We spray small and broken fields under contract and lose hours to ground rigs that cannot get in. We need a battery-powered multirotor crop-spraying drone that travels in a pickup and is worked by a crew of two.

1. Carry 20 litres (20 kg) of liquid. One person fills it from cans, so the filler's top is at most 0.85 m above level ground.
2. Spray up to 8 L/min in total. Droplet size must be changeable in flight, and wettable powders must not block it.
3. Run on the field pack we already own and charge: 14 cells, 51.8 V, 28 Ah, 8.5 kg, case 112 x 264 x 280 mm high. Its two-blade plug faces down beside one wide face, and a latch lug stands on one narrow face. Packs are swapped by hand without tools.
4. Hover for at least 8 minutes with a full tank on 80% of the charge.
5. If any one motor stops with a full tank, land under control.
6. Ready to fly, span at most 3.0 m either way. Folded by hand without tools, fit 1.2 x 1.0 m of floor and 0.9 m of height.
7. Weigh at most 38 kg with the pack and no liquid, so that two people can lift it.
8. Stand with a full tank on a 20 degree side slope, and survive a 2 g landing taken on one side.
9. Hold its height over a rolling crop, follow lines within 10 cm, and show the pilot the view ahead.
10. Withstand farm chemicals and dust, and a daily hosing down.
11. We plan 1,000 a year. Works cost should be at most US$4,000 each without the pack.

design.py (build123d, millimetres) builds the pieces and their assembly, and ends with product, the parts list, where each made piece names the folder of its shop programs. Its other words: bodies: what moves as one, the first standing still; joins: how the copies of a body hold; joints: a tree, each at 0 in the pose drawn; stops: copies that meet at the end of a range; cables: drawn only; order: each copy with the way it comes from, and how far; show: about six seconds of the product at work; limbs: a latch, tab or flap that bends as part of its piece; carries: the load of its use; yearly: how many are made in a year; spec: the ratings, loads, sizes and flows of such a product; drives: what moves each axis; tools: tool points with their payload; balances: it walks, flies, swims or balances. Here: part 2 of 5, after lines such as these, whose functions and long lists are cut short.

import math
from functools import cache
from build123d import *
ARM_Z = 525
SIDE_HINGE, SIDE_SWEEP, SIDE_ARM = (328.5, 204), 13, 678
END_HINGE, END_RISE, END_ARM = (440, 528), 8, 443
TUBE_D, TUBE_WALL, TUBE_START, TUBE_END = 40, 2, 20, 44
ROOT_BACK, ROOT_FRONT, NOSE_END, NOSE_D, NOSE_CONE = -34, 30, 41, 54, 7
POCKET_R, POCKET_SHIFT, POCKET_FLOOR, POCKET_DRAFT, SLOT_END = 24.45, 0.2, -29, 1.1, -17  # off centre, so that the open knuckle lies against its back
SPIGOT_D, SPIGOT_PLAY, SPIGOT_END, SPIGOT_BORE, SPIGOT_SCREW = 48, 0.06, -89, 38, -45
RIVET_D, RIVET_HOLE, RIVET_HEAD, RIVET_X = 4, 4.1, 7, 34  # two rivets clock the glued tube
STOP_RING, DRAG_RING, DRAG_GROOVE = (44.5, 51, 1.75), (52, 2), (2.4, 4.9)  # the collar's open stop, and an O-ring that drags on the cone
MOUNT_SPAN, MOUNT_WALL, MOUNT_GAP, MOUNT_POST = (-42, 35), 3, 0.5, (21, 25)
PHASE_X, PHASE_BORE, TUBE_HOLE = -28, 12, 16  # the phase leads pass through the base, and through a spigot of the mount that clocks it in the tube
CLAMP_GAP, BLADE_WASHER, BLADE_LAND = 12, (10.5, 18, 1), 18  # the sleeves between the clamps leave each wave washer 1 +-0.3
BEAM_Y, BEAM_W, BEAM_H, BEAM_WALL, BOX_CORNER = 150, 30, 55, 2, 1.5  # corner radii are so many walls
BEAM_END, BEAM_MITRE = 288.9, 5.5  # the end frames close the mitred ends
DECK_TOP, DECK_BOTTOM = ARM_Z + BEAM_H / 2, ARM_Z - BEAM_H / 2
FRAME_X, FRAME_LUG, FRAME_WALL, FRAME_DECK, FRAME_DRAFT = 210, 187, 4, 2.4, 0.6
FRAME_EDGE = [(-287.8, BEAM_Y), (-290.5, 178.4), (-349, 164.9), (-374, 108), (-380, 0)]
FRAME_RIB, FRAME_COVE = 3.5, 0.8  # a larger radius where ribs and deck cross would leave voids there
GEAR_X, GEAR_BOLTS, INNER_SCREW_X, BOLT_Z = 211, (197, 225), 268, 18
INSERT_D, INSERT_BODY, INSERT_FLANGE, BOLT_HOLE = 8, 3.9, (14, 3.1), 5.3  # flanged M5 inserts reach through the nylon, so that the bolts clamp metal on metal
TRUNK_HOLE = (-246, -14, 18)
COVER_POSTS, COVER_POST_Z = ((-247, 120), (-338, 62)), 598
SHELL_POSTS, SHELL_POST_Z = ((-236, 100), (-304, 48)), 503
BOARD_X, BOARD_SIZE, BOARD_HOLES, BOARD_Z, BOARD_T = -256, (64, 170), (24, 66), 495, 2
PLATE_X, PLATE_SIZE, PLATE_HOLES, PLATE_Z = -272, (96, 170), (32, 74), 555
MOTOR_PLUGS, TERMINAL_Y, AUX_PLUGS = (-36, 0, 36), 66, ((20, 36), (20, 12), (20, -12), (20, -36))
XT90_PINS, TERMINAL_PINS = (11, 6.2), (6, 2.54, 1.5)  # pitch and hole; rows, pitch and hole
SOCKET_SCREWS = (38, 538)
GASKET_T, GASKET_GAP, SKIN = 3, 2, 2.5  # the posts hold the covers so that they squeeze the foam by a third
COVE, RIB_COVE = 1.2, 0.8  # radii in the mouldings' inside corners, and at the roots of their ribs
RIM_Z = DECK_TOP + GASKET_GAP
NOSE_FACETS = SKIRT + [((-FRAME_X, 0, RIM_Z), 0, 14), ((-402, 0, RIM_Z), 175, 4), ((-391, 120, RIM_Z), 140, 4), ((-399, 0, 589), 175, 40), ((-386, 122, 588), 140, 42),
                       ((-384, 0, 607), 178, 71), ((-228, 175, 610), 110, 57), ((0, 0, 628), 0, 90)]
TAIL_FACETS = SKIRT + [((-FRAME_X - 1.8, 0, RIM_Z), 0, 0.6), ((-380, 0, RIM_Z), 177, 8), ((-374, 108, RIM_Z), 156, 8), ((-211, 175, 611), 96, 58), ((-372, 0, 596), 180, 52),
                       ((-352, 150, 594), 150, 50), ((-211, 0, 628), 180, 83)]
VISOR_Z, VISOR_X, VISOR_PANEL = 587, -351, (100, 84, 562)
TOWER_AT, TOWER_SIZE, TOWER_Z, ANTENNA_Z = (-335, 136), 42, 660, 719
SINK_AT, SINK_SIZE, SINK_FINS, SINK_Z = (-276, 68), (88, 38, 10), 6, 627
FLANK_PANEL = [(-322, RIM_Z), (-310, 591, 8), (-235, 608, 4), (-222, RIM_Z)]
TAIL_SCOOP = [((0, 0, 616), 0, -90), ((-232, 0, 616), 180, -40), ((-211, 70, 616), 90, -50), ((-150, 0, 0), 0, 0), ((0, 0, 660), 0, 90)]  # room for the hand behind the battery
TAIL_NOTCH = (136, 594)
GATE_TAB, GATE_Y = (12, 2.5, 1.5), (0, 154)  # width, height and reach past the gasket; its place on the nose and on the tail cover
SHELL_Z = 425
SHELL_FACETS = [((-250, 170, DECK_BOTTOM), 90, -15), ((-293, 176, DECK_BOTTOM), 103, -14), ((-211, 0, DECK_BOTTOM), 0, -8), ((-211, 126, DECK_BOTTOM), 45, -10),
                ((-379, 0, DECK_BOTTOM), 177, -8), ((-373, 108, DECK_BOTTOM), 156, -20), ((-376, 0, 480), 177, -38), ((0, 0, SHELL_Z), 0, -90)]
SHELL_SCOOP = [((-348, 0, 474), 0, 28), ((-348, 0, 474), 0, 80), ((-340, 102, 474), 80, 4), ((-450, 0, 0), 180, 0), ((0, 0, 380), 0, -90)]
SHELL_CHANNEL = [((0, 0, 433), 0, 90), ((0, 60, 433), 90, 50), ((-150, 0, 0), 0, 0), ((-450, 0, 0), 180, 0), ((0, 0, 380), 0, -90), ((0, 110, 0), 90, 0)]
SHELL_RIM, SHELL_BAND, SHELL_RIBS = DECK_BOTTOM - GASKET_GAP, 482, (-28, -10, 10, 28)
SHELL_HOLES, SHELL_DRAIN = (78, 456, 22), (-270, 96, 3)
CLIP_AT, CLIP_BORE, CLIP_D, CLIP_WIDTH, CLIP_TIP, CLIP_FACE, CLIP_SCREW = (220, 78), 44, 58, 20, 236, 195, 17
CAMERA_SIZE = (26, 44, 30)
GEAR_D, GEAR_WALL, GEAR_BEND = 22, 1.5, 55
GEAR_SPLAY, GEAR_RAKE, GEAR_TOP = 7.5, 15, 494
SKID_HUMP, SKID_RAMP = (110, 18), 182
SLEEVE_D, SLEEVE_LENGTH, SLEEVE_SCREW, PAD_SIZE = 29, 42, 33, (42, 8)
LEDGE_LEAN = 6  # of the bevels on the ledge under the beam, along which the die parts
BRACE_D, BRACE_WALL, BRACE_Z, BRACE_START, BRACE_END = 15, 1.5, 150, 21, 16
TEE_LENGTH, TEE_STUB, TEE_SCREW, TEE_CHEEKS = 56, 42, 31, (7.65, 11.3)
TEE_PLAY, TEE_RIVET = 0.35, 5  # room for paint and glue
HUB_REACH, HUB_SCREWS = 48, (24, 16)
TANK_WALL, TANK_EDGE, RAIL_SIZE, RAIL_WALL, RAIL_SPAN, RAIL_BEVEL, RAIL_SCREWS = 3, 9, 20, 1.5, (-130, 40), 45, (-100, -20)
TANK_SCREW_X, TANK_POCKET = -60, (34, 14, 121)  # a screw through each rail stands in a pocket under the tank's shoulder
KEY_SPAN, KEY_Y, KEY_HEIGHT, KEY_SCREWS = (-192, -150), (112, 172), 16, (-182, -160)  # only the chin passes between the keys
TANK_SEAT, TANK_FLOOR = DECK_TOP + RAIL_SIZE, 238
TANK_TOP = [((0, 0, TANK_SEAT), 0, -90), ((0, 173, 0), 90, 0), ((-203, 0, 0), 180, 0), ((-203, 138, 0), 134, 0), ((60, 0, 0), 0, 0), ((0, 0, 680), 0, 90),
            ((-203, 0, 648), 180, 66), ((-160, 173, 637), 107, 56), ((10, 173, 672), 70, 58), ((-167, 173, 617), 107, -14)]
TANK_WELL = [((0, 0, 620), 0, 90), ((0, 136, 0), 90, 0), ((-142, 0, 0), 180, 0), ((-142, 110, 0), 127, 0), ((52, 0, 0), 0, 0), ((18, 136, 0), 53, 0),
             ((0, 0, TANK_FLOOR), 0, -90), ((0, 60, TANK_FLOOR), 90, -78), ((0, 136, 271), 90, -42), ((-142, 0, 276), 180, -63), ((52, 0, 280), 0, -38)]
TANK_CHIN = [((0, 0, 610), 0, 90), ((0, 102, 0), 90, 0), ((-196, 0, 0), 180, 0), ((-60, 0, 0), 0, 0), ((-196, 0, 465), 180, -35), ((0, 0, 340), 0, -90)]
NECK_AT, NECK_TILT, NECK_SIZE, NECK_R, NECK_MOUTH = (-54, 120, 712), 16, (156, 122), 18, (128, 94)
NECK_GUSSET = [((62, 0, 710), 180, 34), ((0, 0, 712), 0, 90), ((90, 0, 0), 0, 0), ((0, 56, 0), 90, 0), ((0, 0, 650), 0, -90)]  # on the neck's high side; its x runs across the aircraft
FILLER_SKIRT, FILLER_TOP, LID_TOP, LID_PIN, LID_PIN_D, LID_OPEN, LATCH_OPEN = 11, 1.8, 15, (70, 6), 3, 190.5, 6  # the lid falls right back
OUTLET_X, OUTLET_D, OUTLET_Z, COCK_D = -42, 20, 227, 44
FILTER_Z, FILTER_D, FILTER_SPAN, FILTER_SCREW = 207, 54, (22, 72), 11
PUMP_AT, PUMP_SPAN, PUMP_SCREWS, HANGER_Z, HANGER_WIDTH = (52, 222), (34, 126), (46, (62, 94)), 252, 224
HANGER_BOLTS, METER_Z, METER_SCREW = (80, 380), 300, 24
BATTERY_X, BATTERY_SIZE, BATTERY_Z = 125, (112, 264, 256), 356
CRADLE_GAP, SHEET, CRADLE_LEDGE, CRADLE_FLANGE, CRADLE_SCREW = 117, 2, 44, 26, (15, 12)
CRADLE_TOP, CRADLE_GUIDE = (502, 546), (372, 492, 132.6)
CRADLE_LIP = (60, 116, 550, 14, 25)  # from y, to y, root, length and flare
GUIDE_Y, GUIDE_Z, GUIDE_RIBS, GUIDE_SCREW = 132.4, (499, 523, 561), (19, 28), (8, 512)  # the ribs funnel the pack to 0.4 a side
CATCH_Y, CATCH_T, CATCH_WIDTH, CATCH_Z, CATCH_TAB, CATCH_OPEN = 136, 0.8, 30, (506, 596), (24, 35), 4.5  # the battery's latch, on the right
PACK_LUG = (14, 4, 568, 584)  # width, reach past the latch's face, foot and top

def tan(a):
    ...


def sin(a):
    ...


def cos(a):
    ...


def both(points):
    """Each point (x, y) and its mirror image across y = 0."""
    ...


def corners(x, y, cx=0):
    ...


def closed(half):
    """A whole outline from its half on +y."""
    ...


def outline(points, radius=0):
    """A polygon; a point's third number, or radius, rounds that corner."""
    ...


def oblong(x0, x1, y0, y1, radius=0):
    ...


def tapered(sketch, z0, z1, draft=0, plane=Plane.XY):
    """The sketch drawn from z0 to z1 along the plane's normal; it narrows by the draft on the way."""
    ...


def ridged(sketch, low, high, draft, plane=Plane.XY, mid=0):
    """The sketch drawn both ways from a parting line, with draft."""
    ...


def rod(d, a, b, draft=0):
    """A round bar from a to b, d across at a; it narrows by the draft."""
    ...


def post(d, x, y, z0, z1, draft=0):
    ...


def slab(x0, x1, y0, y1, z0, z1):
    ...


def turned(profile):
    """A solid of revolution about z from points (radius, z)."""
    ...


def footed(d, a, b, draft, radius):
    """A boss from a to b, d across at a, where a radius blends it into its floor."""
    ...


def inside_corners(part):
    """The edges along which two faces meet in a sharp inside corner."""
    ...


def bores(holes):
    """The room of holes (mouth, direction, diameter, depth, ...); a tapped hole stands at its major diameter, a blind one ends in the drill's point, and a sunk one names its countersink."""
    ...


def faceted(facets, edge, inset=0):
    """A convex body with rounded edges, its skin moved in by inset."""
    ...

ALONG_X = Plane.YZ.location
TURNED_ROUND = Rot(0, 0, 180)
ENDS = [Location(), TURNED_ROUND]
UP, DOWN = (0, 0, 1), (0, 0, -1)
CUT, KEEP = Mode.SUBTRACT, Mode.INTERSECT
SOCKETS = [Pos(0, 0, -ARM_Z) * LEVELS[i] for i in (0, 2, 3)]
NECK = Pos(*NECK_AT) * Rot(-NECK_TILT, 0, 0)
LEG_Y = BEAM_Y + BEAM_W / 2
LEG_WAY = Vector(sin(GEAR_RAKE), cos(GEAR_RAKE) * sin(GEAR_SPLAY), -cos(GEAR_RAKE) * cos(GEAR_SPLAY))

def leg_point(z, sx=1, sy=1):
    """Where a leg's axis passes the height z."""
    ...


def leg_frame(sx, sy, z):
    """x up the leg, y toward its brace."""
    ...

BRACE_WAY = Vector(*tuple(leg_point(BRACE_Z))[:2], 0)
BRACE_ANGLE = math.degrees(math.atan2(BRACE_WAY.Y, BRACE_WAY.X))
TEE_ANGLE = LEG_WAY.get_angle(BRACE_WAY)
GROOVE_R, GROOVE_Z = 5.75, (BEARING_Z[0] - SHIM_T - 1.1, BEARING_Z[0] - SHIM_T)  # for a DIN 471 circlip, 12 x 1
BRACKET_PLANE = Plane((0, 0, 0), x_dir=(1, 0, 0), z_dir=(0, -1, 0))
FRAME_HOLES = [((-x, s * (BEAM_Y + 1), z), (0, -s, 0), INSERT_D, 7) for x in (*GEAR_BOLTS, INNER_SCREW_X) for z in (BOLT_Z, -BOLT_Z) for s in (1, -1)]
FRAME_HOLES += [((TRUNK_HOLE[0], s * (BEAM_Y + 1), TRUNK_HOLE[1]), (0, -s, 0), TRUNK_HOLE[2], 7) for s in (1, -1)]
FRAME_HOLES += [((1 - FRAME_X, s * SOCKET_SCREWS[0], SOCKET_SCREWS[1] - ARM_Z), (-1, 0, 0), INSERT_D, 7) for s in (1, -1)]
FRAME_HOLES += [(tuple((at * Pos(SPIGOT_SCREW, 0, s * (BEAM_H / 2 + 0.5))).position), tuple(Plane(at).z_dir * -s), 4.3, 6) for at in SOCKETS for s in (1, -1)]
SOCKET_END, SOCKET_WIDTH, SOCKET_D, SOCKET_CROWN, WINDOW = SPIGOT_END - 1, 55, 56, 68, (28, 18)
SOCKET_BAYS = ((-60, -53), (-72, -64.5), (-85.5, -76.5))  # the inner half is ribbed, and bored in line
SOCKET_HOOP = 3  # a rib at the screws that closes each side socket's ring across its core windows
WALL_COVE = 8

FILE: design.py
SOCKET_BORES = [(tuple((at * Pos(ROOT_BACK, 0, 0)).position), tuple(-Plane(at).x_dir), SPIGOT_D, ROOT_BACK - SOCKET_END + 6, "blind") for at in SOCKETS]
FRAME_PLAN = closed([(-FRAME_X, BEAM_Y - FRAME_WALL), (-FRAME_LUG, BEAM_Y - FRAME_WALL), (-FRAME_LUG, BEAM_Y), *FRAME_EDGE])
RIB_Y, PILOT_DEPTH = (SOCKET_WIDTH - FRAME_RIB) / 2, 11
SCREW_POSTS = [(x, y, z - ARM_Z) for points, z in ((both(SHELL_POSTS), SHELL_POST_Z), (corners(*BOARD_HOLES, BOARD_X), BOARD_Z), (corners(*PLATE_HOLES, PLATE_X), PLATE_Z)) for x, y in points]


def plan_frame(at):
    """A socket's frame seen from above, on the frame's parting plane."""
    p = Plane(at)
    return Plane((p.origin.X, p.origin.Y, 0), x_dir=(p.x_dir.X, p.x_dir.Y, 0), z_dir=UP)


def socket_block(at):
    """Two side walls, and between them a ring at the mouth and three ribs round the spigot."""
    h, w, plan = BEAM_H / 2, SOCKET_WIDTH / 2, plan_frame(at)
    body = at * (slab(-120, 0, -40, 40, -h, h) + rod(SOCKET_CROWN, (-120, 0, 0), (SOCKET_BAYS[1][0] + 6, 0, 0)))
    return body & ridged(oblong(SOCKET_END, ROOT_BACK + (6 if at is SOCKETS[0] else -2), -w, w), -50, 50, FRAME_DRAFT, plan)


def socket_bays(at):
    """Pockets from above and below between a socket's ribs and in the corners round its ring, and a window in the deck behind it for the arm's leads."""
    w, plan, end = SOCKET_WIDTH / 2 - FRAME_RIB + 0.5, plan_frame(at), at is SOCKETS[0]
    ring, aft, mouth = at * rod(SOCKET_D, (-80, 0, 0), (0, 0, 0)), math.copysign(1, plan.y_dir.X), ROOT_BACK - FRAME_WALL
    (first, second, third), pockets = SOCKET_BAYS, []
    for s in (1, -1):
        shift = 4.5 * (end and s < 0)  # the end socket rises, so its underside lies further out
        pocket = lambda x0, x1, y0=-w, y1=w: tapered(oblong(x0 + shift, x1 + shift, y0, y1, 2 * FRAME_COVE), s * 50, s * FRAME_DECK / 2 * end, FRAME_DRAFT, plan)
        pockets += [pocket(*third), tapered(oblong(SOCKET_END - WINDOW[0], SOCKET_END, -WINDOW[1], WINDOW[1], 2 * FRAME_COVE), s * 50, 0, FRAME_DRAFT, plan)]
        if end:
            pockets += [pocket(*first), pocket(*second), pocket(first[0], mouth - 2) - ring, *[pocket(SOCKET_END - 10, SOCKET_END)] * (s < 0)]
        else:
            inner, outer = (first[0], SPIGOT_SCREW - SOCKET_HOOP / 2), (SPIGOT_SCREW + SOCKET_HOOP / 2, mouth)  # the rib behind these stands in line with the beam's wall
            pockets += [pocket(*second), pocket(*inner) - ring, pocket(*outer, *sorted((aft * w, -aft * (w + 3.9)))) - ring]
            pockets += [pocket(*bay, *sorted((aft * 8, aft * w))) for bay in (inner, outer)]  # windows core out what the slide leaves thick
    return pockets


def frame_ribs():
    """The walls of each socket run on at full depth: the end socket's to the back wall, the side sockets' right across."""
    lines = [((-2 - SOCKET_END - END_HINGE[0], y), (-FRAME_X - 2, y)) for y in (RIB_Y, -RIB_Y)]
    for y in (RIB_Y, -RIB_Y):
        start = plan_frame(SOCKETS[2]).from_local_coords((SOCKET_END + 2, y))
        knee = start.X + (start.Y - RIB_Y) * tan(SIDE_SWEEP)
        lines += [((start.X, s * start.Y), (knee, s * RIB_Y)) for s in (1, -1)] + [((knee, RIB_Y), (knee, -RIB_Y))]
    return [Plane(a, x_dir=Vector(b) - Vector(a), z_dir=UP) * oblong(0, math.dist(a, b), -FRAME_RIB / 2, FRAME_RIB / 2) for a, b in lines]


def wall_coves():
    """The end socket's walls reach below the frame's ribs, and run out into them in a radius."""
    x, z, r = -SOCKET_END - END_HINGE[0], -BEAM_H / 2, WALL_COVE
    with BuildPart() as cove:
        with BuildSketch(Plane.XZ):
            add(oblong(x - 1, x + r, z - r, z + 1))
            with Locations((x + r, z - r)):
                Circle(r, mode=CUT)
        extrude(amount=SOCKET_WIDTH, both=True)
    return [cove.part & ridged(rib, -50, 50, FRAME_DRAFT) for rib in frame_ribs()[:2]]


def frame_cells():
    """The rooms above the deck between walls, ribs and sockets, with their corners and floors rounded."""
    h, deck, top = BEAM_H / 2, FRAME_DECK / 2, BEAM_H / 2 + 1
    with BuildSketch() as plan:  # on the parting plane
        add(outline(closed([(-FRAME_X, BEAM_Y), *FRAME_EDGE])))
        offset(amount=0.4 - FRAME_WALL - h * tan(FRAME_DRAFT), kind=Kind.INTERSECTION)
        add(frame_ribs() + [plan_frame(at) * oblong(SOCKET_END, 0, -SOCKET_WIDTH / 2, SOCKET_WIDTH / 2) for at in SOCKETS], mode=CUT)
    cells = []
    for face in plan.faces():
        with BuildPart() as cell:
            add(tapered(Face(face.outer_wire().offset_2d(top * tan(FRAME_DRAFT), Kind.INTERSECTION)), top, deck, FRAME_DRAFT))
            fillet(cell.edges().group_by(Axis.Z)[0] + cell.edges().filter_by(lambda edge: edge.bounding_box().size.Z > deck), FRAME_COVE)
        cells.append(cell.part)
    return cells


@cache
def make_end_frame(drilled=True):
    h, deck, cells, coves = BEAM_H / 2, FRAME_DECK / 2, frame_cells(), wall_coves()
    with BuildPart() as frame:
        add(ridged(outline(FRAME_PLAN), -h, h, FRAME_DRAFT))
        add(cells + [cell.mirror(Plane.XY) for cell in cells], mode=CUT)
        add([post(1.2, x, y, 0, s * h, -1.2) for x, y in both([FRAME_EDGE[3]]) for s in (1, -1)], mode=CUT)  # a seam at each corner of the face
        for at in SOCKETS:
            add(socket_block(at))
            for room in (at * slab(ROOT_BACK, 0, -36, 36, -36, 36), *socket_bays(at)):
                add(room, mode=CUT)
        add(coves)
        for x, y in both(COVER_POSTS):
            add(footed(15, (x, y, deck), (x, y, COVER_POST_Z - ARM_Z), 1, FRAME_COVE))
            add([post(10.6, x, y, -deck, COVER_POST_Z - ARM_Z - 3, 1), post(3.8, x, y, 0, COVER_POST_Z - ARM_Z)], mode=CUT)
        for x, y, top in SCREW_POSTS:
            way = math.copysign(1, top)
            add(footed(8.8, (x, y, way * deck), (x, y, top), 0.7, FRAME_COVE))
            add([post(4.8, x, y, -way * deck, top - way * PILOT_DEPTH, 0.7), post(2.4, x, y, top, top - way * (PILOT_DEPTH + 1), 0.5)], mode=CUT)
        if drilled:
            add(bores(SOCKET_BORES + FRAME_HOLES), mode=CUT)
    return frame.part


CRADLE_X = [BATTERY_X + s * (CRADLE_GAP / 2 - CRADLE_SCREW[0]) for s in (-1, 1)]
NUT_HOLE, BIG_NUT_HOLE = (6, 5, "sunk", 7), (9, 5, "sunk", 10)  # for M4 and M6 rivet nuts
CRUSH_D = 8  # a tube round each frame bolt keeps it from crushing the beam
RAIL_Y = BEAM_Y + RAIL_SIZE / 2


def beam_holes(s):
    """s: -1 on the left beam, 1 on the right; the outer face looks along s * y."""
    w, h = BEAM_W / 2, BEAM_H / 2
    outer, inner = lambda x, z, *rest: ((x, s * w, z), (0, -s, 0), *rest), lambda x, z, *rest: ((x, -s * w, z), (0, s, 0), *rest)
    holes = [hole for x in (*GEAR_BOLTS, INNER_SCREW_X) for e in (1, -1) for z in (BOLT_Z, -BOLT_Z) for hole in (outer(e * x, z, CRUSH_D + 0.2, 6), inner(e * x, z, BOLT_HOLE, 6))]
    holes += [inner(e * TRUNK_HOLE[0], TRUNK_HOLE[1], TRUNK_HOLE[2], 6) for e in (1, -1)]
    holes += [inner(x, e * CRADLE_SCREW[1], *NUT_HOLE) for x in CRADLE_X for e in (1, -1)]
    holes += [inner(BATTERY_X + e * GUIDE_SCREW[0], GUIDE_SCREW[1] - ARM_Z, *NUT_HOLE) for e in (1, -1)]
    holes += [outer(0, e * CLIP_SCREW, *NUT_HOLE) for e in (1, -1)]
    return holes + [((x, s * (RAIL_Y - LEG_Y), h), DOWN, *NUT_HOLE) for x in RAIL_SCREWS + KEY_SCREWS]


def box_tube(x0, x1, w, h, wall, holes, ends):
    """ends: the outward normals of the two saw cuts."""
    with BuildPart() as tube:
        with BuildSketch(Plane.YZ.offset(x0 - h)):
            RectangleRounded(w, h, BOX_CORNER * wall)
            RectangleRounded(w - 2 * wall, h - 2 * wall, (BOX_CORNER - 1) * wall, mode=CUT)
        extrude(amount=x1 - x0 + 2 * h)
        for x, normal in zip((x0, x1), ends):
            split(bisect_by=Plane((x, 0, 0), z_dir=normal), keep=Keep.BOTTOM)
        add(bores(holes), mode=CUT)
    return tube.part


def beam(s):
    return box_tube(-BEAM_END, BEAM_END, BEAM_W, BEAM_H, BEAM_WALL, beam_holes(s), [(e, -s * tan(BEAM_MITRE), 0) for e in (-1, 1)])


@cache
def make_left_beam():
    return beam(-1)


@cache
def make_right_beam():
    return beam(1)


RAIL_HOLES = [hole for x in RAIL_SCREWS for hole in (((x, 0, RAIL_SIZE / 2), DOWN, 9, 6), ((x, 0, -RAIL_SIZE / 2), UP, 4.5, 6))]
RAIL_HOLES += [((TANK_SCREW_X, s * RAIL_SIZE / 2, 0), (0, -s, 0), *BIG_NUT_HOLE) for s in (1, -1)]  # a long rivet nut bears in both walls


@cache
def make_tank_rail():
    return box_tube(*RAIL_SPAN, RAIL_SIZE, RAIL_SIZE, RAIL_WALL, RAIL_HOLES, [(-1, 0, tan(RAIL_BEVEL)), (1, 0, 0)])


CLIP_FOOT = BEAM_Y + BEAM_W
CLIP_HOLES = [((0, CLIP_FACE + 1, s * CLIP_SCREW), (0, -1, 0), 4.3, CLIP_FACE - CLIP_FOOT + 2) for s in (1, -1)]


@cache
def make_arm_clip(drilled=True):
    (cy, cz), h = CLIP_AT, CLIP_WIDTH / 2
    eyes = [Pos(cy, s * cz) * Circle(CLIP_BORE / 2 + 4) for s in (1, -1)]
    with BuildSketch() as plan:
        add(outline(closed([(CLIP_FOOT, 30), (cy - CLIP_D / 2 + 1, cz - 4), (cy - 6, cz - CLIP_D / 2 + 2), (CLIP_FACE, 27)])))
        with Locations((cy, cz), (cy, -cz)):
            Circle(CLIP_D / 2)
            Circle(CLIP_BORE / 2, mode=CUT)
        for s in (1, -1):
            add(outline([(cy + 6, s * (cz - 16)), (CLIP_TIP, s * (cz - 18.4)), (CLIP_TIP, s * (cz - 40)), (cy + 40, s * (cz - 40)), (cy + 40, s * (cz + 40)), (CLIP_TIP, s * (cz + 40)), (CLIP_TIP, s * (cz + 18.4)), (cy + 6, s * (cz + 16))]), mode=CUT)  # the lips give way to the tube
    rib, foot, face = 3.6, CLIP_FOOT + 3, CLIP_FACE - 3
    pockets = [oblong(foot, face, rib - CLIP_SCREW, CLIP_SCREW - rib)] + [
        outline([(foot, s * (CLIP_SCREW + rib)), (foot, s * 30), (cy - 25, s * (cz - 6)), (cy - 7, s * (cz - 24)), (face, s * 28), (face, s * (CLIP_SCREW + rib))]) - eyes for s in (1, -1)]
    with BuildPart() as clip:
        add(ridged(plan.sketch, -h, h, 1, Plane.YZ))
        add([tapered(pocket, s * h, s * 1.5, 1.5, Plane.YZ) for pocket in pockets for s in (1, -1)], mode=CUT)
        if drilled:
            add(bores(CLIP_HOLES), mode=CUT)
    return clip.part


# ================================================================ covers
BELOW_RIM = [((0, 0, RIM_Z - 30), 0, -90)]
COVER_EDGE = 6


@cache
def nose_hull(inset):
    return faceted(NOSE_FACETS + BELOW_RIM, COVER_EDGE, inset)


@cache
def tail_hull(inset):
    return faceted(TAIL_FACETS + BELOW_RIM, COVER_EDGE, inset) - faceted(TAIL_SCOOP, COVER_EDGE, -inset)


def above(z):
    return slab(-600, 600, -600, 600, z, z + 600)


def tower(y, inset):
    return post(TOWER_SIZE - 2 * inset, TOWER_AT[0], y, TOWER_Z - inset, COVER_POST_Z - 14, -2)


def visor_zone(grow=0):
    """What the visor takes of the nose."""
    return tapered(outline([(-450, RIM_Z - 10), (VISOR_X + 8 + grow, RIM_Z - 10), (VISOR_X - 2 + grow, VISOR_Z + grow, 8), (-450, VISOR_Z + grow)]), -250, 250, 0, BRACKET_PLANE)


def cover_bosses(hull):
    """Bosses under a cover's roof for the screws that come up through the frame's posts."""
    return [post(7.4, x, y, COVER_POST_Z, TOWER_Z, -0.7) & hull(1) for x, y in both(COVER_POSTS)], [post(2.9, x, y, COVER_POST_Z, TOWER_Z, 0.5) & hull(SKIN + 0.3) for x, y in both(COVER_POSTS)]


def gate_tab(y):
    """On a cover's back wall: it keeps the gate's stub off the rim that seals."""
    width, height, reach = GATE_TAB
    return tapered(oblong(-FRAME_X - 2.3, reach - FRAME_X, y - width / 2, y + width / 2), RIM_Z, RIM_Z + height, 1)


@cache
def make_nose_cover():
    bosses, pilots = cover_bosses(nose_hull)
    towers, (length, width, _) = (TOWER_AT[1], -TOWER_AT[1]), SINK_SIZE
    with BuildPart() as cover:
        add(nose_hull(0))
        add([tower(y, 0) for y in towers])
        add([nose_hull(SKIN), *[tower(y, SKIN) for y in towers]], mode=CUT)
        add(above(RIM_Z), mode=KEEP)
        add(bosses)
        fillet(inside_corners(cover.part), COVE)
        add((nose_hull(-0.9) - nose_hull(1)) & tapered(outline(FLANK_PANEL), -250, 250, 0, BRACKET_PLANE))
        add(gate_tab(GATE_Y[0]))
        add(visor_zone(), mode=CUT)
        add(pilots, mode=CUT)
        add([post(12.2, TOWER_AT[0], y, TOWER_Z - SKIN, TOWER_Z) for y in towers], mode=CUT)
        add([slab(x - length / 2 + 4, x + length / 2 - 4, y - width / 2 + 3, y + width / 2 - 3, SINK_Z - SKIN - 1, SINK_Z + 1) for x, y in both([SINK_AT])], mode=CUT)  # windows under the heat sinks
        add([tapered(oblong(x - length, x + length / 2 + 1.5, y - width / 2 - 1.5, y + width / 2 + 1.5), SINK_Z + 2, SINK_Z, 25) for x, y in both([SINK_AT])], mode=CUT)  # and the troughs they lie in
    return cover.part


@cache
def make_visor():
    top, bottom, z = VISOR_PANEL
    panel = tapered(outline([(-top, VISOR_Z + 1), (-bottom, z), (bottom, z), (top, VISOR_Z + 1)]), -450, -300, 0, Plane.YZ)
    with BuildPart() as visor:
        add(nose_hull(0) & visor_zone() & above(RIM_Z))
        add(nose_hull(SKIN + 0.5) & above(RIM_Z + SKIN), mode=CUT)
        fillet(inside_corners(visor.part), COVE)
        add(panel - nose_hull(0.8), mode=CUT)
    return visor.part


def tail_notch():
    """For the battery's socket."""
    w, z = TAIL_NOTCH
    return tapered(outline([(-w - 2, RIM_Z - 5), (w + 2, RIM_Z - 5), (w, z, 8), (-w, z, 8)]), -FRAME_X - 8, -FRAME_X + 5, 0, Plane.YZ)


@cache
def make_tail_cover():
    bosses, pilots = cover_bosses(tail_hull)
    with BuildPart() as cover:
        add(tail_hull(0))
        add(tail_hull(SKIN), mode=CUT)
        add(above(RIM_Z), mode=KEEP)
        add(bosses)
        fillet(inside_corners(cover.part), COVE)
        add(gate_tab(GATE_Y[1]))
        add(tail_notch(), mode=CUT)
        add(pilots, mode=CUT)
    return cover.part


GASKET_PLAN, GASKET_WIDTH, GASKET_CORNER = closed([(-FRAME_X, 178.5), (-292, 178.5), *FRAME_EDGE[2:]]), 6, 3
SHELL_GASKET_PLAN = closed([(-FRAME_X, BEAM_Y - 0.5), (-234, BEAM_Y - 0.5), (-255, 171), (-319, 171), *FRAME_EDGE[2:]])


def gasket_sketch(plan, gap=0):
    with BuildSketch() as ring:
        add(outline(plan, 0 if gap else GASKET_CORNER))
        offset(outline(plan), -GASKET_WIDTH, kind=Kind.INTERSECTION, mode=CUT)
        if gap:
            add(oblong(-400, -300, -gap / 2, gap / 2), mode=CUT)
    return ring.sketch


@cache
def make_cover_gasket():
    with BuildPart() as gasket:
        extrude(gasket_sketch(GASKET_PLAN), GASKET_T)
    return gasket.part


@cache
def make_shell_gasket():
    """Its ends butt against the end socket; a bead of silicone closes the shell's notch between them"""
    with BuildPart() as gasket:
        extrude(gasket_sketch(SHELL_GASKET_PLAN, SOCKET_WIDTH - 1), GASKET_T)
    return gasket.part


@cache
def shell_hull(inset):
    hull = faceted(SHELL_FACETS + [((0, 0, DECK_BOTTOM + 40), 0, 90)], 14, inset)
    return hull - faceted(SHELL_SCOOP, 8, -inset) - faceted(SHELL_CHANNEL, 6, -inset)


SHELL_CABLE_HOLES = [((1 - FRAME_X, s * SHELL_HOLES[0], SHELL_HOLES[1]), (-1, 0, 0), SHELL_HOLES[2], 14) for s in (1, -1)]


def shell_notch():
    """Where the end socket hangs below the frame."""
    w = SOCKET_WIDTH / 2
    return tapered(outline([(s * y, DECK_BOTTOM + z) for s in (1, -1) for y, z in ((w + 1, -1), (w + 0.5, -7.5), (w - 9, -13.5))[::s]]), -390, -360, 0, Plane.YZ)


@cache
def make_lower_shell(drilled=True):
    back, scoop, (drain_x, drain_y, drain) = SHELL_FACETS[2][0][0], SHELL_SCOOP[0][0], SHELL_DRAIN
    with BuildPart() as shell:
        add(shell_hull(0))
        add(shell_hull(-0.8) & tapered(oblong(-500, -262, -300, 300), DECK_BOTTOM, SHELL_BAND, 20))
        add([shell_hull(-2) & tapered(oblong(scoop[0] - 20, scoop[0] + 22, y - 1.5, y + 1.5), scoop[2] + 4, SHELL_Z + 12, 0.6) for y in SHELL_RIBS])
        add(tapered(oblong(back - 28, back, 1.8 - BEAM_Y, BEAM_Y - 1.8, 1), SHELL_RIM, SHELL_RIM - SKIN, 2))  # a flange fills the frame's corners
        add([shell_hull(SKIN), above(SHELL_RIM), shell_notch()], mode=CUT)
        add([post(11.6, x, y, SHELL_POST_Z, SHELL_Z, -1) & (shell_hull(1) + above(SHELL_RIM)) for x, y in both(SHELL_POSTS)])
        fillet([edge for edge in inside_corners(shell.part) if shell_hull(SKIN - 0.1).is_inside(edge @ 0.5)], COVE)
        add([post(drain, x, y, SHELL_Z - 1, SHELL_Z + SKIN + 1) for x, y in both([(drain_x, drain_y)])], mode=CUT)
        for x, y in both(SHELL_POSTS):
            add([post(7, x, y, SHELL_POST_Z - SKIN, SHELL_Z - 1, -1), post(3.2, x, y, SHELL_POST_Z - SKIN, SHELL_POST_Z)], mode=CUT)
        if drilled:
            add(bores(SHELL_CABLE_HOLES), mode=CUT)
    return shell.part

def sink_outline():
    _, w, h = SINK_SIZE
    pitch, points = (w - 2) / (SINK_FINS - 1), [(w / 2, 0), (-w / 2, 0)]
    for k in range(SINK_FINS):
        y = -w / 2 + k * pitch
        points += [(y, 3)] * (k > 0) + [(y, h), (y + 2, h)] + [(y + 2, 3)] * (k < SINK_FINS - 1)
    return points


@cache
def make_heat_sink():
    with BuildPart() as sink:
        extrude(Plane.YZ * outline(sink_outline()), SINK_SIZE[0] / 2, both=True)
    return sink.part


# ================================================================ landing gear
def gear_path():
    """The corners of a loop in its own plane: x along the aircraft, y up from the beam's underside."""
    level = lambda z: (z - DECK_BOTTOM) / cos(GEAR_SPLAY)
    foot, hump = GEAR_D / 2, GEAR_D / 2 + SKID_HUMP[1]
    half = [(leg_point(GEAR_TOP).X, level(GEAR_TOP)), (leg_point(foot).X, level(foot)), (SKID_RAMP, level(foot)), (SKID_HUMP[0], level(hump))]
    return [(-x, y) for x, y in half] + half[::-1]


def leg_station(along, s):
    """A point on a leg in the loop's plane, so far down from the beam."""
    return s * (GEAR_X + along * sin(GEAR_RAKE)), -along * cos(GEAR_RAKE)


LOOP = Pos(0, LEG_Y, DECK_BOTTOM) * Rot(90 + GEAR_SPLAY, 0, 0)
LOOP_HOLES = [((*leg_station(SLEEVE_SCREW, s), GEAR_D / 2), DOWN, 4.3, GEAR_D) for s in (1, -1)]
LOOP_HOLES += [(tuple(tee.from_local_coords((TEE_RIVET, -GEAR_D / 2))), tuple(tee.y_dir), RIVET_HOLE, 4) for tee in (Plane(LOOP.inverse() * leg_frame(s, 1, BRACE_Z)) for s in (1, -1))]


@cache
def make_gear_loop():
    with BuildPart() as loop:
        with BuildLine() as path:
            FilletPolyline(*gear_path(), radius=GEAR_BEND)
        with BuildSketch(Plane(path.line @ 0, z_dir=path.line % 0)):
            Circle(GEAR_D / 2)
            Circle(GEAR_D / 2 - GEAR_WALL, mode=CUT)
        sweep()
        add(bores(LOOP_HOLES), mode=CUT)
    return loop.part


LOOP_NORMAL = Vector(0, cos(GEAR_SPLAY), sin(GEAR_SPLAY))
PAD_PLANE = Plane((0, 0, 0), x_dir=(-1, 0, 0), z_dir=(0, 1, 0))


def leg_way(hand):
    return Vector(hand * LEG_WAY.X, LEG_WAY.Y, LEG_WAY.Z)


def gear_socket_holes(hand):
    return [(tuple(leg_way(hand) * SLEEVE_LENGTH), tuple(-leg_way(hand)), GEAR_D + 0.25, SLEEVE_LENGTH + 5),
            (tuple(leg_way(hand) * SLEEVE_SCREW + LOOP_NORMAL * SLEEVE_D / 2), tuple(-LOOP_NORMAL), 4.3, SLEEVE_D),
            *[((x - GEAR_X, BEAM_W / 2 + PAD_SIZE[1], BEAM_H / 2 + z), (0, -1, 0), BOLT_HOLE, PAD_SIZE[1] + 1) for x in GEAR_BOLTS for z in (BOLT_Z, -BOLT_Z)]]


def gear_socket(hand, drilled):
    """Its origin lies where the leg's axis meets the beam's underside; +y is outboard."""
    (width, wall), w, way = PAD_SIZE, BEAM_W / 2, leg_way(hand)
    with BuildPart() as socket:
        add(ridged(oblong(-width / 2, width / 2, -wall, BEAM_H + 2), -w, w + wall, 1, PAD_PLANE))
        add(tapered(oblong(-width, width, -2 * w * tan(0.6), 2 * BEAM_H), -w, w, 0.6, PAD_PLANE), mode=CUT)  # the beam's room
        for s in (1, -1):
            bevel = Plane((s * (width / 2 - w * tan(1)), w, 0), z_dir=(s, tan(1) - tan(LEDGE_LEAN), 1))
            add(bevel.location * slab(-width, width, -width, width, 0, wall) & slab(-width, width, -width, w, -wall, 1), mode=CUT)
        add(rod(SLEEVE_D, way * -2, way * SLEEVE_LENGTH) & slab(-60, 60, -60, 60, -1, -100))
        if drilled:
            add(bores(gear_socket_holes(hand)), mode=CUT)
    return socket.part


@cache
def make_gear_socket_a(drilled=True):
    return gear_socket(1, drilled)


@cache
def make_gear_socket_b(drilled=True):
    return gear_socket(-1, drilled)


TEE_WAY = Vector(cos(TEE_ANGLE), sin(TEE_ANGLE), 0)  # the brace, from the leg, which runs up along x
TEE_BOLT = TEE_WAY * TEE_SCREW
TEE_HOLES = [((TEE_BOLT.X, TEE_BOLT.Y, TEE_CHEEKS[1]), DOWN, 4.3, 2 * TEE_CHEEKS[1]), ((TEE_RIVET, -SLEEVE_D / 2, 0), (0, 1, 0), RIVET_HOLE, 5)]
BRACE_LENGTH = BRACE_WAY.length - BRACE_START - BRACE_END
BRACE_HOLES = [((TEE_SCREW - BRACE_END, 0, BRACE_D / 2), DOWN, 4.3, BRACE_D)]


@cache
def make_brace_tee(drilled=True):
    """A collar, riveted and bonded to the leg, whose two cheeks take the brace on one bolt."""
    h, (inner, outer), eye, (x, y, _) = TEE_LENGTH / 2, TEE_CHEEKS, TEE_STUB - TEE_SCREW, TEE_BOLT
    with BuildSketch() as cheek:
        add(outline([(4 - h, 6), (h - 2, 6), (x + eye * cos(20), y + eye * sin(20)), (x + eye * cos(140), y + eye * sin(140))]))
        with Locations((x, y)):
            Circle(eye)
    with BuildPart() as tee:
        add(ridged(oblong(0, 2 * TEE_STUB, -outer, outer), -h, h, 0.6, Plane.YZ, x))
        extrude(cheek.sketch, 2 * outer, both=True, mode=KEEP)
        for end in (-h, h):
            add(rod(SLEEVE_D, (x, 0, 0), (end, 0, 0), 0.6))
            add(rod(GEAR_D + TEE_PLAY, (x, 0, 0), (end, 0, 0), -0.55), mode=CUT)
            add(tapered(oblong(0, 2 * TEE_STUB, -inner - abs(end - x) * tan(0.6), inner + abs(end - x) * tan(0.6)), end, x, 0.6, Plane.YZ), mode=CUT)
        if drilled:
            add(bores(TEE_HOLES), mode=CUT)
    return tee.part


@cache
def make_brace():
    with BuildPart() as brace:
        with BuildSketch(Plane.YZ):
            Circle(BRACE_D / 2)
            Circle(BRACE_D / 2 - BRACE_WALL, mode=CUT)
        extrude(amount=BRACE_LENGTH)
        add(bores(BRACE_HOLES), mode=CUT)
    return brace.part


HUB_BOLTS, HUB_CLAMPS = [(HUB_SCREWS[0], 0), (-HUB_SCREWS[0], 0)], [(0, HUB_SCREWS[1]), (0, -HUB_SCREWS[1])]
HUB_HEIGHT = 11


@cache
def make_brace_hub():
    """One of two equal halves that clamp the four braces: its screw passes on +y, and bites into the other half on -y."""
    gap = MOUNT_GAP / 2
    with BuildPart() as hub:
        for a in (BRACE_ANGLE, -BRACE_ANGLE):
            add(Rot(0, 0, a) * (rod(BRACE_D + 5.5, (-60, 0, 0), (60, 0, 0)) & tapered(oblong(-HUB_REACH, HUB_REACH, -20, 20), gap, 20, 1.5)))
        add(tapered(oblong(-HUB_SCREWS[0] - 6, HUB_SCREWS[0] + 6, -HUB_SCREWS[1] - 6, HUB_SCREWS[1] + 6, 5), gap, 3))
        add([post(8.4, x, y, gap, HUB_HEIGHT, 1) for x, y in HUB_BOLTS + HUB_CLAMPS])
        add([Rot(0, 0, a) * rod(BRACE_D, (-60, 0, 0), (60, 0, 0)) for a in (BRACE_ANGLE, -BRACE_ANGLE)], mode=CUT)
        add([post(d, x, y, HUB_HEIGHT, 0, -0.5) for d, (x, y) in zip((4.3, 4.3, 3.8, 2.7), HUB_BOLTS + HUB_CLAMPS)], mode=CUT)
    return hub.part


# ================================================================ tank
def neck_sizes(grow, size=NECK_SIZE):
    """Half length, half width and corner radius."""
    return size[0] / 2 + grow, size[1] / 2 + grow, NECK_R + grow - (NECK_SIZE[0] - size[0]) / 4


def neck_outline(grow, size=NECK_SIZE):
    x, y, r = neck_sizes(grow, size)
    return oblong(-x, x, -y, y, r)


@cache
def tank_hull(inset):
    with BuildPart() as neck:
        extrude(Plane.XY.offset(-inset) * neck_outline(-inset), -75 + 2 * inset)
        fillet(neck.edges().group_by(Axis.Z)[-1], 6 - inset)
    with BuildPart() as hull:
        add([faceted(facets, TANK_EDGE, inset) for facets in (TANK_TOP, TANK_WELL, TANK_CHIN)])
        add([NECK * neck.part, Pos(NECK_AT[0], 0, 0) * Rot(0, 0, 90) * faceted(NECK_GUSSET, TANK_EDGE, inset)])
    return hull.part


def tank_pockets(grow=0):
    length, height, floor = TANK_POCKET
    with BuildPart() as pocket:
        add(slab(-length / 2 - grow, length / 2 + grow, floor - grow, BEAM_Y, TANK_SEAT - height - grow, TANK_SEAT - 0.5 + grow))
        fillet(pocket.edges(), 2 + grow)
    return [Pos(TANK_SCREW_X, 0, 0) * end * pocket.part for end in ENDS]


def tank_room():
    """The inside: the powder lies round the hull's hollow edges at an even depth."""
    with BuildPart() as room:
        add(tank_hull(0))
        offset(amount=-TANK_WALL, kind=Kind.ARC)
        add(tank_pockets(TANK_WALL), mode=CUT)
    return room.part


TANK_HOLES = [((OUTLET_X, 0, TANK_FLOOR), UP, OUTLET_D, 10)]


@cache
def make_tank():
    with BuildPart() as tank:
        add(tank_hull(0))
        add(tank_pockets(), mode=CUT)
        add(tank_room(), mode=CUT)
        add([NECK * tapered(neck_outline(0, NECK_MOUTH), 1, -2 * TANK_WALL), *bores(TANK_HOLES)], mode=CUT)
    return tank.part


LID_LUGS, FILLER_LUGS, HINGE_HALF = ((5.2, 9.2), (14, 18)), ((9.6, 13.6), (18.4, 22.4)), 22.5  # the lugs interleave on one pin
LATCH_WIDTH, LATCH_Y, LATCH_T, CATCHES, CATCH_DEPTH = 36, -NECK_SIZE[1] / 2 - 5.8, 1.6, (-10, 0, 10), 1.2
LID_SEAT, SEAL_EDGES, SEAL_T, LATCH_TAB = 5, (-1, 3), 3, 12
LID_BEAD = (-5, -7, FILLER_TOP + 2)  # a narrow bead under the shut lid squeezes the foam by a third, with about 35 N
BREATHER_D = 12


def pin_holes(d):
    return [((s * (HINGE_HALF + 1), *LID_PIN), (-s, 0, 0), d, 19) for s in (1, -1)]


def lugs(spans, y0, y1, z0, z1, bevel):
    """Hinge lugs on both sides, drawn from z0 up; their upper corners are bevelled to pass the other half of the hinge."""
    side = tapered(outline([(y0, z0), (y1, z0), (y1, z1 - bevel), (y1 - bevel, z1), (y0 + bevel, z1), (y0, z1 - bevel)]), -HINGE_HALF, HINGE_HALF, 0, Plane.YZ)
    return [tapered(oblong(*sorted((s * x0, s * x1)), y0, y1), z0, z1, 1) & side for x0, x1 in spans for s in (1, -1)]


@cache
def make_filler_collar(drilled=True):
    (py, pz), edge, tip = LID_PIN, NECK_SIZE[1] / 2, LATCH_Y + LATCH_T - 0.15 - CATCH_DEPTH
    with BuildPart() as collar:
        add(tapered(neck_outline(3.2), -FILLER_SKIRT, FILLER_TOP, 1.5))
        add(tapered(neck_outline(SEAL_EDGES[1] + 0.3, NECK_MOUTH), FILLER_TOP, FILLER_TOP + 1.3))  # the seal is stretched over this lip
        add([tapered(neck_outline(0.5), -FILLER_SKIRT, 0, 1.5), tapered(neck_outline(0, NECK_MOUTH), 0, LID_SEAT, 1)], mode=CUT)
        add(lugs(FILLER_LUGS, py - 4, py + 5, -FILLER_SKIRT, pz + 4.5, 2.2))
        add([tapered(oblong(*sorted((s * x0, s * x1)), edge + 1.5, py), -FILLER_SKIRT, FILLER_TOP, 1) for x0, x1 in FILLER_LUGS for s in (1, -1)])
        ramp = outline([(-edge - 1.5, -FILLER_SKIRT), (tip, -FILLER_SKIRT), (tip + 0.1, -FILLER_SKIRT + 2), (-edge - 2.5, -FILLER_SKIRT + 8), (-edge - 1.5, -FILLER_SKIRT + 8)])
        add([tapered(ramp, x - 1.5, x + 1.5, 0, Plane.YZ) for x in CATCHES])
        if drilled:
            add(bores(pin_holes(LID_PIN_D - 0.1)), mode=CUT)
    return collar.part


@cache
def make_lid(drilled=True):
    (py, pz), edge, w, catch = LID_PIN, NECK_SIZE[1] / 2, LATCH_WIDTH / 2, -FILLER_SKIRT - 0.1
    under = outline([(edge + 3.6, LID_SEAT), (edge + 4.6, pz - 4), (py + 3.6, pz - 4), (py + 3.9, LID_SEAT)])
    with BuildPart() as lid:
        add(tapered(neck_outline(3), LID_SEAT, LID_TOP, 4))
        add(lugs(LID_LUGS, edge + 1, py + 4, LID_SEAT, pz + 5, 2))
        add(tapered(neck_outline(0.5), LID_TOP, LID_SEAT + SKIN, 2), mode=CUT)  # a tray, stiff at its rim
        add([tapered(under, *sorted((s * (x0 + 0.1), s * (x1 - 0.1))), 0, Plane.YZ) for x0, x1 in LID_LUGS for s in (1, -1)])
        add(slab(-w, w, LATCH_Y, -edge - 1.5, LID_SEAT, LID_SEAT + SKIN))
        add(tapered(outline([(LATCH_Y + LATCH_T, LID_SEAT), (LATCH_Y + LATCH_T - 0.2, catch - 5), (LATCH_Y + 0.2, catch - 5), (LATCH_Y, LID_SEAT)]), -w, w, 0, Plane.YZ)
            & tapered(oblong(-w, w, -100, 0), LID_SEAT, catch - 6, 2))  # the latch, a springy loop
        add(slab(-w + 5, w - 5, LATCH_Y - 1, LATCH_Y + 3, catch, LID_SEAT - 3), mode=CUT)
        add(tapered(oblong(2 - w, w - 2, catch - 5, catch - 2.4), -LATCH_Y - 1, LATCH_TAB - LATCH_Y, 1, BRACKET_PLANE))  # a finger lifts this tab; it lies flat
        add(tapered(neck_outline(LID_BEAD[0]), LID_SEAT, LID_BEAD[2]) - tapered(neck_outline(LID_BEAD[1]), LID_SEAT, LID_BEAD[2]))
        add(post(BREATHER_D, 0, 0, LID_SEAT, LID_TOP), mode=CUT)
        if drilled:
            add(bores(pin_holes(LID_PIN_D + 0.2)), mode=CUT)
    return lid.part


def lid_seal_sketch():
    with BuildSketch() as ring:
        add(neck_outline(SEAL_EDGES[0]))
        add(neck_outline(SEAL_EDGES[1], NECK_MOUTH), mode=CUT)
    return ring.sketch


@cache
def make_lid_seal():
    with BuildPart() as seal:
        extrude(lid_seal_sketch(), SEAL_T)
    return seal.part


# ================================================================ sheet pieces
def bent(leg_a, leg_b, sign=(1, 1), t=SHEET):
    """The section of a right-angle bend; its outer corner is the origin."""
    return outline([(sign[0] * p[0], sign[1] * p[1], *p[2:]) for p in [(0, 0, 2 * t), (leg_a, 0), (leg_a, t), (t, t, t), (t, leg_b), (0, leg_b)]])


def flared(leg, lip, angle, t, radius):
    """The section of an upright strip whose lip bends toward +x; the bend starts at the origin, on its outer face."""
    knee = lambda x, r: (x, r * tan(angle / 2), r)
    tip = lambda x, r: (x + r * (1 - cos(angle)) + lip * sin(angle), r * sin(angle) + lip * cos(angle))
    return outline([(0, -leg), (t, -leg), knee(t, radius), tip(t, radius), tip(0, radius + t), knee(0, radius + t)])


CRADLE_SLOTS = [(y, z) for y in (-90, -45, 0, 45, 90) for z in (430, 490)]
CRADLE_SLOT, CRADLE_HALF = (40, 22), CRADLE_GUIDE[2] - 6


@cache
def make_battery_cradle():
    """Its wall's outer face lies at x = 0, and the battery on +x."""
    (top0, top1), (guide0, guide1, guide_y), floor = CRADLE_TOP, CRADLE_GUIDE, BATTERY_Z - SHEET
    lip0, lip1, lip_z, lip, flare = CRADLE_LIP
    with BuildPart() as cradle:
        add(tapered(bent(CRADLE_LEDGE, top1 - floor), -CRADLE_HALF, CRADLE_HALF, 0, Plane((0, 0, floor), x_dir=(1, 0, 0), z_dir=(0, -1, 0))))
        for s in (1, -1):
            for y, z0, z1 in ((BEAM_Y, top0, top1), (guide_y + SHEET, guide0, guide1)):
                add(Pos(0, s * y, 0) * tapered(bent(CRADLE_FLANGE, y - CRADLE_HALF + 1, (1, -s)), z0, z1))
            for e in (1, -1):
                add(rod(4.5, (CRADLE_SCREW[0], s * BEAM_Y, ARM_Z + e * CRADLE_SCREW[1]), (CRADLE_SCREW[0], s * (BEAM_Y - SHEET), ARM_Z + e * CRADLE_SCREW[1])), mode=CUT)
            add(Pos(SHEET, 0, lip_z) * TURNED_ROUND * tapered(flared(lip_z - top1 + 1, lip, flare, SHEET, SHEET), *sorted((s * lip0, s * lip1)), 0, BRACKET_PLANE))
        with BuildSketch(Plane.YZ):
            with Locations(*CRADLE_SLOTS):
                SlotOverall(*CRADLE_SLOT, rotation=90)
            with Locations(*[(s * HANGER_BOLTS[0], HANGER_BOLTS[1]) for s in (1, -1)]):
                Circle(4.5 / 2)
        extrude(amount=SHEET, mode=CUT)
    return cradle.part


@cache
def make_battery_guide():
    """Stands on a beam's inner face; x = 0 is the battery's middle."""
    (z0, knee, z1), (screw_x, screw_z), half, rib = GUIDE_Z, GUIDE_SCREW, GUIDE_RIBS[1] + 4, 1.3
    funnel = tapered(outline([(BEAM_Y, z0 - 1), (BEAM_Y, z1), (BEAM_Y - 1, z1), (GUIDE_Y, knee, 20), (GUIDE_Y, z0 - 1)]), -half, half, 0, Plane.YZ)
    with BuildPart() as guide:
        add(slab(-2 * half, 2 * half, BEAM_Y - SKIN, BEAM_Y, z0 - 5, z1 + 5))
        add([tapered(oblong(s * x - rib, s * x + rib, z0 - 3, z1 + 3), -BEAM_Y, -GUIDE_Y, 0.6, BRACKET_PLANE) for x in GUIDE_RIBS for s in (1, -1)])
        add([rod(11, (x, BEAM_Y, screw_z), (x, CATCH_Y + CATCH_T, screw_z), 1) for x in (screw_x, -screw_x)])
        fillet(inside_corners(guide.part), RIB_COVE)
        add(tapered(oblong(-half, half, z0, z1, 2), -BEAM_Y, -GUIDE_Y, 1, BRACKET_PLANE) & funnel, mode=KEEP)
        add([rod(4.3, (x, CATCH_Y, screw_z), (x, BEAM_Y, screw_z), -0.5) for x in (screw_x, -screw_x)], mode=CUT)
    return guide.part


def catch_holes():
    """The latch's window and screw holes, in its face."""
    (width, _, foot, top), (x, z) = PACK_LUG, GUIDE_SCREW
    with BuildSketch() as holes:
        add(oblong(-width / 2 - 1.5, width / 2 + 1.5, foot - 2, top + 0.8, 1))
        with Locations((x, z), (-x, z)):
            Circle(2.2)
    return holes.sketch


@cache
def make_battery_latch():
    """A leaf that the pack's ramp pushes aside; its window springs over the lug, and a thumb on its tab frees it."""
    z0, z1 = CATCH_Z
    with BuildPart() as latch:
        extrude(Plane.YZ * Pos(CATCH_Y, z1) * flared(z1 - z0, *CATCH_TAB, CATCH_T, 5 * CATCH_T), CATCH_WIDTH / 2, both=True)
        extrude(BRACKET_PLANE * catch_holes(), -BEAM_Y, mode=CUT)
    return latch.part


@cache
def make_tank_key():
    """Lies on a beam and reaches into the bay beside the tank's chin; a tank turned back to front lands on it."""
    (y0, y1), half = KEY_Y, (KEY_SPAN[1] - KEY_SPAN[0]) / 2
    with BuildPart() as key:
        extrude(Plane.YZ * Pos(y1, 0) * bent(y1 - y0, KEY_HEIGHT, (-1, 1)), half, both=True)
        add([post(4.5, x - sum(KEY_SPAN) / 2, RAIL_Y, 0, SHEET) for x in KEY_SCREWS], mode=CUT)
    return key.part


HANGER_X, HANGER_TOP, HANGER_FLANGE = BATTERY_X - CRADLE_GAP / 2, HANGER_BOLTS[1] + 12, 28
HANGER_HOLES = [(s * HANGER_BOLTS[0], HANGER_BOLTS[1], 4.5) for s in (1, -1)] + [(s * METER_SCREW, METER_Z, 4.5) for s in (1, -1)] + [(s * 72, 316, 50) for s in (1, -1)] + [(0, 352, 40)]


@cache
def make_pump_hanger():
    with BuildPart() as hanger:
        add(tapered(bent(HANGER_FLANGE, HANGER_TOP - HANGER_Z, (-1, 1)), -HANGER_WIDTH / 2, HANGER_WIDTH / 2, 0, Plane((0, 0, HANGER_Z), x_dir=(1, 0, 0), z_dir=(0, -1, 0))))
        add([rod(d, (0, y, z), (-SHEET, y, z)) for y, z, d in HANGER_HOLES], mode=CUT)
        add([post(4.5, PUMP_SCREWS[0] - HANGER_X, s * y, HANGER_Z, HANGER_Z + SHEET) for y in (FILTER_SCREW, *PUMP_SCREWS[1]) for s in (1, -1)], mode=CUT)
    return hanger.part


def plate_sketch(shape, holes):
    with BuildSketch() as plate:
        add(shape)
        for x, y, d in holes:
            with Locations((x, y)):
                Circle(d / 2, mode=CUT)
    return plate.sketch


LEAD_Y, LEAD_Z = 12, 566


@cache
def make_socket_plate():
    w, top = TAIL_NOTCH
    holes = [(s * SOCKET_SCREWS[0], SOCKET_SCREWS[1], BOLT_HOLE) for s in (1, -1)] + [(s * LEAD_Y, LEAD_Z, 14) for s in (1, -1)]
    with BuildPart() as plate:
        extrude(plate_sketch(oblong(-w - 5, w + 5, SOCKET_SCREWS[1] - 10, top + 4, 8), holes), SHEET)
    return plate.part


PLATE_GASKET = (TAIL_NOTCH[0] + 5, DECK_TOP + GASKET_T, TAIL_NOTCH[1] + 4, 13)  # half width, foot, top and lead holes


@cache
def make_plate_gasket():
    w, foot, top, d = PLATE_GASKET
    with BuildPart() as gasket:
        extrude(plate_sketch(outline([(-w, foot), (w, foot), (w, top, 8), (-w, top, 8)]), [(s * LEAD_Y, LEAD_Z, d) for s in (1, -1)]), GASKET_T)
    return gasket.part


@cache
def make_avionics_plate():
    x, y = PLATE_SIZE[0] / 2, PLATE_SIZE[1] / 2
    with BuildPart() as plate:
        extrude(plate_sketch(oblong(-x, x, -y, y, 8), [(*p, 3.4) for p in corners(*PLATE_HOLES)]), SHEET)
    return plate.part


CAMERA_DROP, CAMERA_BRACKET, CAMERA_HOLES = 22, (22, 30), (4.4, 3.4)


@cache
def make_camera_bracket():
    """Hangs from z = 0."""
    (width, leg), y = CAMERA_BRACKET, CAMERA_SIZE[1] / 2 + SHEET
    with BuildPart() as bracket:
        for s in (1, -1):
            add(Pos(0, s * y, 0) * tapered(bent(y, leg, (-s, -1)), -width / 2, width / 2, 0, Plane.YZ))
        add([post(CAMERA_HOLES[0], 0, 0, 0, -SHEET), rod(CAMERA_HOLES[1], (0, -y, -CAMERA_DROP), (0, y, -CAMERA_DROP))], mode=CUT)
    return bracket.part


TERMINAL_GRID = [tuple(at.position)[:2] for at in GridLocations(TERMINAL_PINS[1], TERMINAL_PINS[1], TERMINAL_PINS[0], TERMINAL_PINS[0])]


@cache
def make_power_board():
    x, y = BOARD_SIZE[0] / 2, BOARD_SIZE[1] / 2
    pins = [(0, v + s * XT90_PINS[0] / 2, XT90_PINS[1]) for v in MOTOR_PLUGS for s in (1, -1)] + [(u, v + s * 2.5, 1.8) for u, v in AUX_PLUGS for s in (1, -1)]  # XT90 and XT30 plugs
    pins += [(u, s * TERMINAL_Y + v, TERMINAL_PINS[2]) for s in (1, -1) for u, v in TERMINAL_GRID]
    with BuildPart() as board:
        extrude(plate_sketch(oblong(-x, x, -y, y), [(*p, 3.2) for p in corners(*BOARD_HOLES)] + pins), BOARD_T)
    return board.part


# ================================================================ standard parts
def hexagon(across, z0, z1):
    with BuildPart() as part:
        with BuildSketch(Plane.XY.offset(z0)):
            RegularPolygon(across / 2, 6, major_radius=False)
        extrude(amount=z1 - z0)
    return part.part


def screw(d, length, head, key, tip=None):
    """head: its profile from the rim inward; key: the socket across flats."""
    tip = tip or (d / 2 - 0.12 * d, 0.12 * d)
    with BuildPart() as part:
        add(turned([(0, -length), (tip[0], -length), (d / 2, tip[1] - length), (d / 2, 0), *head, (0, head[-1][1])]))
        add(hexagon(key, 0.45 * head[-1][1], head[-1][1]), mode=CUT)
    return part.part


@cache
def make_cap_screw(d, length):  # ISO 4762
    r, key = {3: (2.75, 2.5), 4: (3.5, 3)}[d]
    return screw(d, length, [(r, 0), (r, 0.9 * d), (0.9 * r, d)], key)


@cache
def make_button_screw(d, length):  # ISO 7380
    r, h, key = {3: (2.85, 1.65, 2), 4: (3.8, 2.2, 2.5), 5: (4.75, 2.75, 3), 6: (5.25, 3.3, 4), 8: (7, 4.4, 5)}[d]
    return screw(d, length, [(r, 0), (r, 0.15 * h), (0.78 * r, 0.64 * h), (0.46 * r, h)], key)


@cache
def make_tapping_screw(d, length):
    return screw(d, length, [(0.95 * d, 0), (0.95 * d, 0.48 * d), (0.63 * d, 0.83 * d)], 0.6 * d, (0.1 * d, 0.8 * d))


@cache
def make_nut(d, locking=True):  # ISO 10511, or ISO 4035
    across, h, top = {4: (7, 3.2, 5), 5: (8, 4.7, 6.2), 6: (10, 5.2, 7), 12: (18, 6, 0)}[d]
    with BuildPart() as nut:
        add(hexagon(across, 0, h if locking else d / 2))
        if locking:
            add(post(0.94 * across, 0, 0, h, top, 18))
        Cylinder(d / 2, 30, mode=CUT)
    return nut.part


@cache
def make_rivet_nut(d, body, length):  # reduced head; drawn without its knurl and fold
    r, fold = body / 2, 1.5 * d
    with BuildPart() as nut:
        add(turned([(d / 2 + 0.35, 0), (r + 0.45, 0), (r + 0.45, -0.05), (r, -0.5), (r, 0.4 - length), (r - 0.4, -length), (d / 2, -length), (d / 2, -fold), (d / 2 + 0.35, -fold)]))
    return nut.part


@cache
def make_blind_rivet(length, sunk):  # drawn before its tail swells
    r, head = RIVET_HOLE / 2, RIVET_HEAD / 2
    with BuildPart() as rivet:
        add(turned([(1, -length), (r, -length), *([(r, r - head), (head, 0), (1, 0)] if sunk else [(r, 0), (RIVET_D, 0), (RIVET_D - 0.4, 0.7), (1, 1.3)])]))
    return rivet.part


@cache
def make_frame_insert():  # its flange bears on z = 0; drawn without its knurl
    r, (flange, t) = INSERT_D / 2, INSERT_FLANGE
    with BuildPart() as insert:
        add(turned([(2.5, -INSERT_BODY), (r - 0.3, -INSERT_BODY), (r, 0.3 - INSERT_BODY), (r, 0), (flange / 2, 0), (flange / 2, t), (2.5, t)]))
    return insert.part


@cache
def make_o_ring(bore, cord):
    with BuildPart() as ring:
        Torus((bore + cord) / 2, cord / 2)
    return ring.part


@cache
def make_stop_ring():
    with BuildPart() as ring:
        add(make_ring(*STOP_RING))
        add(slab(-STOP_RING[1], 0, -2, 2, 0, STOP_RING[2]), mode=CUT)
    return ring.part


@cache
def make_ring(bore, d, height):
    with BuildPart() as ring:
        with BuildSketch():
            Circle(d / 2)
            Circle(bore / 2, mode=CUT)
        extrude(amount=height)
    return ring.part


@cache
def make_wave_washer():  # 2 high when free; drawn as a cone, 0.1 into the blade and the clamp that squeeze it to 1
    bore, rim, t, rise = BLADE_WASHER[0] / 2, BLADE_LAND / 2, 0.4, 0.8
    with BuildPart() as washer:
        add(turned([(rim, 0), (rim, t), (bore, rise + t), (bore, rise)]))
    return washer.part


@cache
def make_pin(d, length):  # drawn without its knurl
    with BuildPart() as pin:
        add(post(d, 0, 0, 0, length))
        chamfer(pin.edges().filter_by(GeomType.CIRCLE), 0.3)
    return pin.part


@cache
def make_shoulder_screw(length):  # ISO 7379, shoulder 8, M6
    with BuildPart() as part:
        add(turned([(0, -11), (2.4, -11), (3, -10.4), (3, -2.6), (2.3, -2.6), (2.3, 0), (4, 0), (4, length), (6.5, length), (6.5, length + 5), (6, length + 5.5), (0, length + 5.5)]))
        add(hexagon(4, length + 2.2, length + 5.5), mode=CUT)
    return part.part


@cache
def make_circlip():  # DIN 471, 12 x 1
    with BuildPart() as ring:
        with BuildSketch():
            with Locations((0, 0.36)):
                Circle(GROOVE_R + 1.44)
            add(oblong(-5, 5, -8, -3.5))
            Circle(GROOVE_R, mode=CUT)
            add(oblong(-1.65, 1.65, -10, 0), mode=CUT)
            with Locations((-3.35, -6.5), (3.35, -6.5)):
                Circle(0.85, mode=CUT)
        extrude(amount=1)
    return ring.part


@cache
def make_grommet(hole, wall, ways):
    """ways: the place and diameter of each lead."""
    with BuildPart() as grommet:
        add(turned([(0, -2), (hole / 2 + 3, -2), (hole / 2 + 3, 0), (hole / 2, 0), (hole / 2, wall), (hole / 2 + 1, wall), (hole / 2, wall + 2), (0, wall + 2)]))
        for x, y, d in ways:
            add(post(d, x, y, -2, wall + 2), mode=CUT)
    return grommet.part


@cache
def make_tube_grommet():  # drawn as it lies in the underside of the arm tube
    wall = lambda r0, r1: ALONG_X * Pos(0, 0, -TUBE_D / 2) * make_ring(2 * r0, 2 * r1, TUBE_D)
    r, inside = TUBE_D / 2, TUBE_D / 2 - TUBE_WALL
    with BuildPart() as grommet:
        add([post(d, 0, 0, 0, -TUBE_D) & wall(r0, r1) for d, r0, r1 in ((TUBE_HOLE + 1.6, inside - 1.2, inside), (TUBE_HOLE, inside, r), (TUBE_HOLE + 3, r, r + 1.2))])
        add(post(TUBE_HOLE - 3, 0, 0, 0, -TUBE_D), mode=CUT)
    return grommet.part


LEAD_D, LOOM_SLEEVE = 5, 0.5  # a 6 mm2 silicone lead, and the braid round a supply pair and its signal wires
LOOM_D = 2 * (LEAD_D + LOOM_SLEEVE)
# Where each lead lies in a seal, and its diameter; in a hinge they keep to the side away from the pivot
ARM_WAYS = {"End": ((11, 0, LOOM_D),), "Front": ((11, 0, LOOM_D), (2, 0, 2)), "Rear": ((10, 5, LOOM_D), (11, -6, 8), (1, -2, 4))}
HOSE_WAYS, RADAR_WAYS = ((4, 0, 8), (-4.5, -3, 4), (-4.5, 3, 3)), ((0, 0, 3),)
ARM_SEAL = (POCKET_FLOOR - 10, 8)
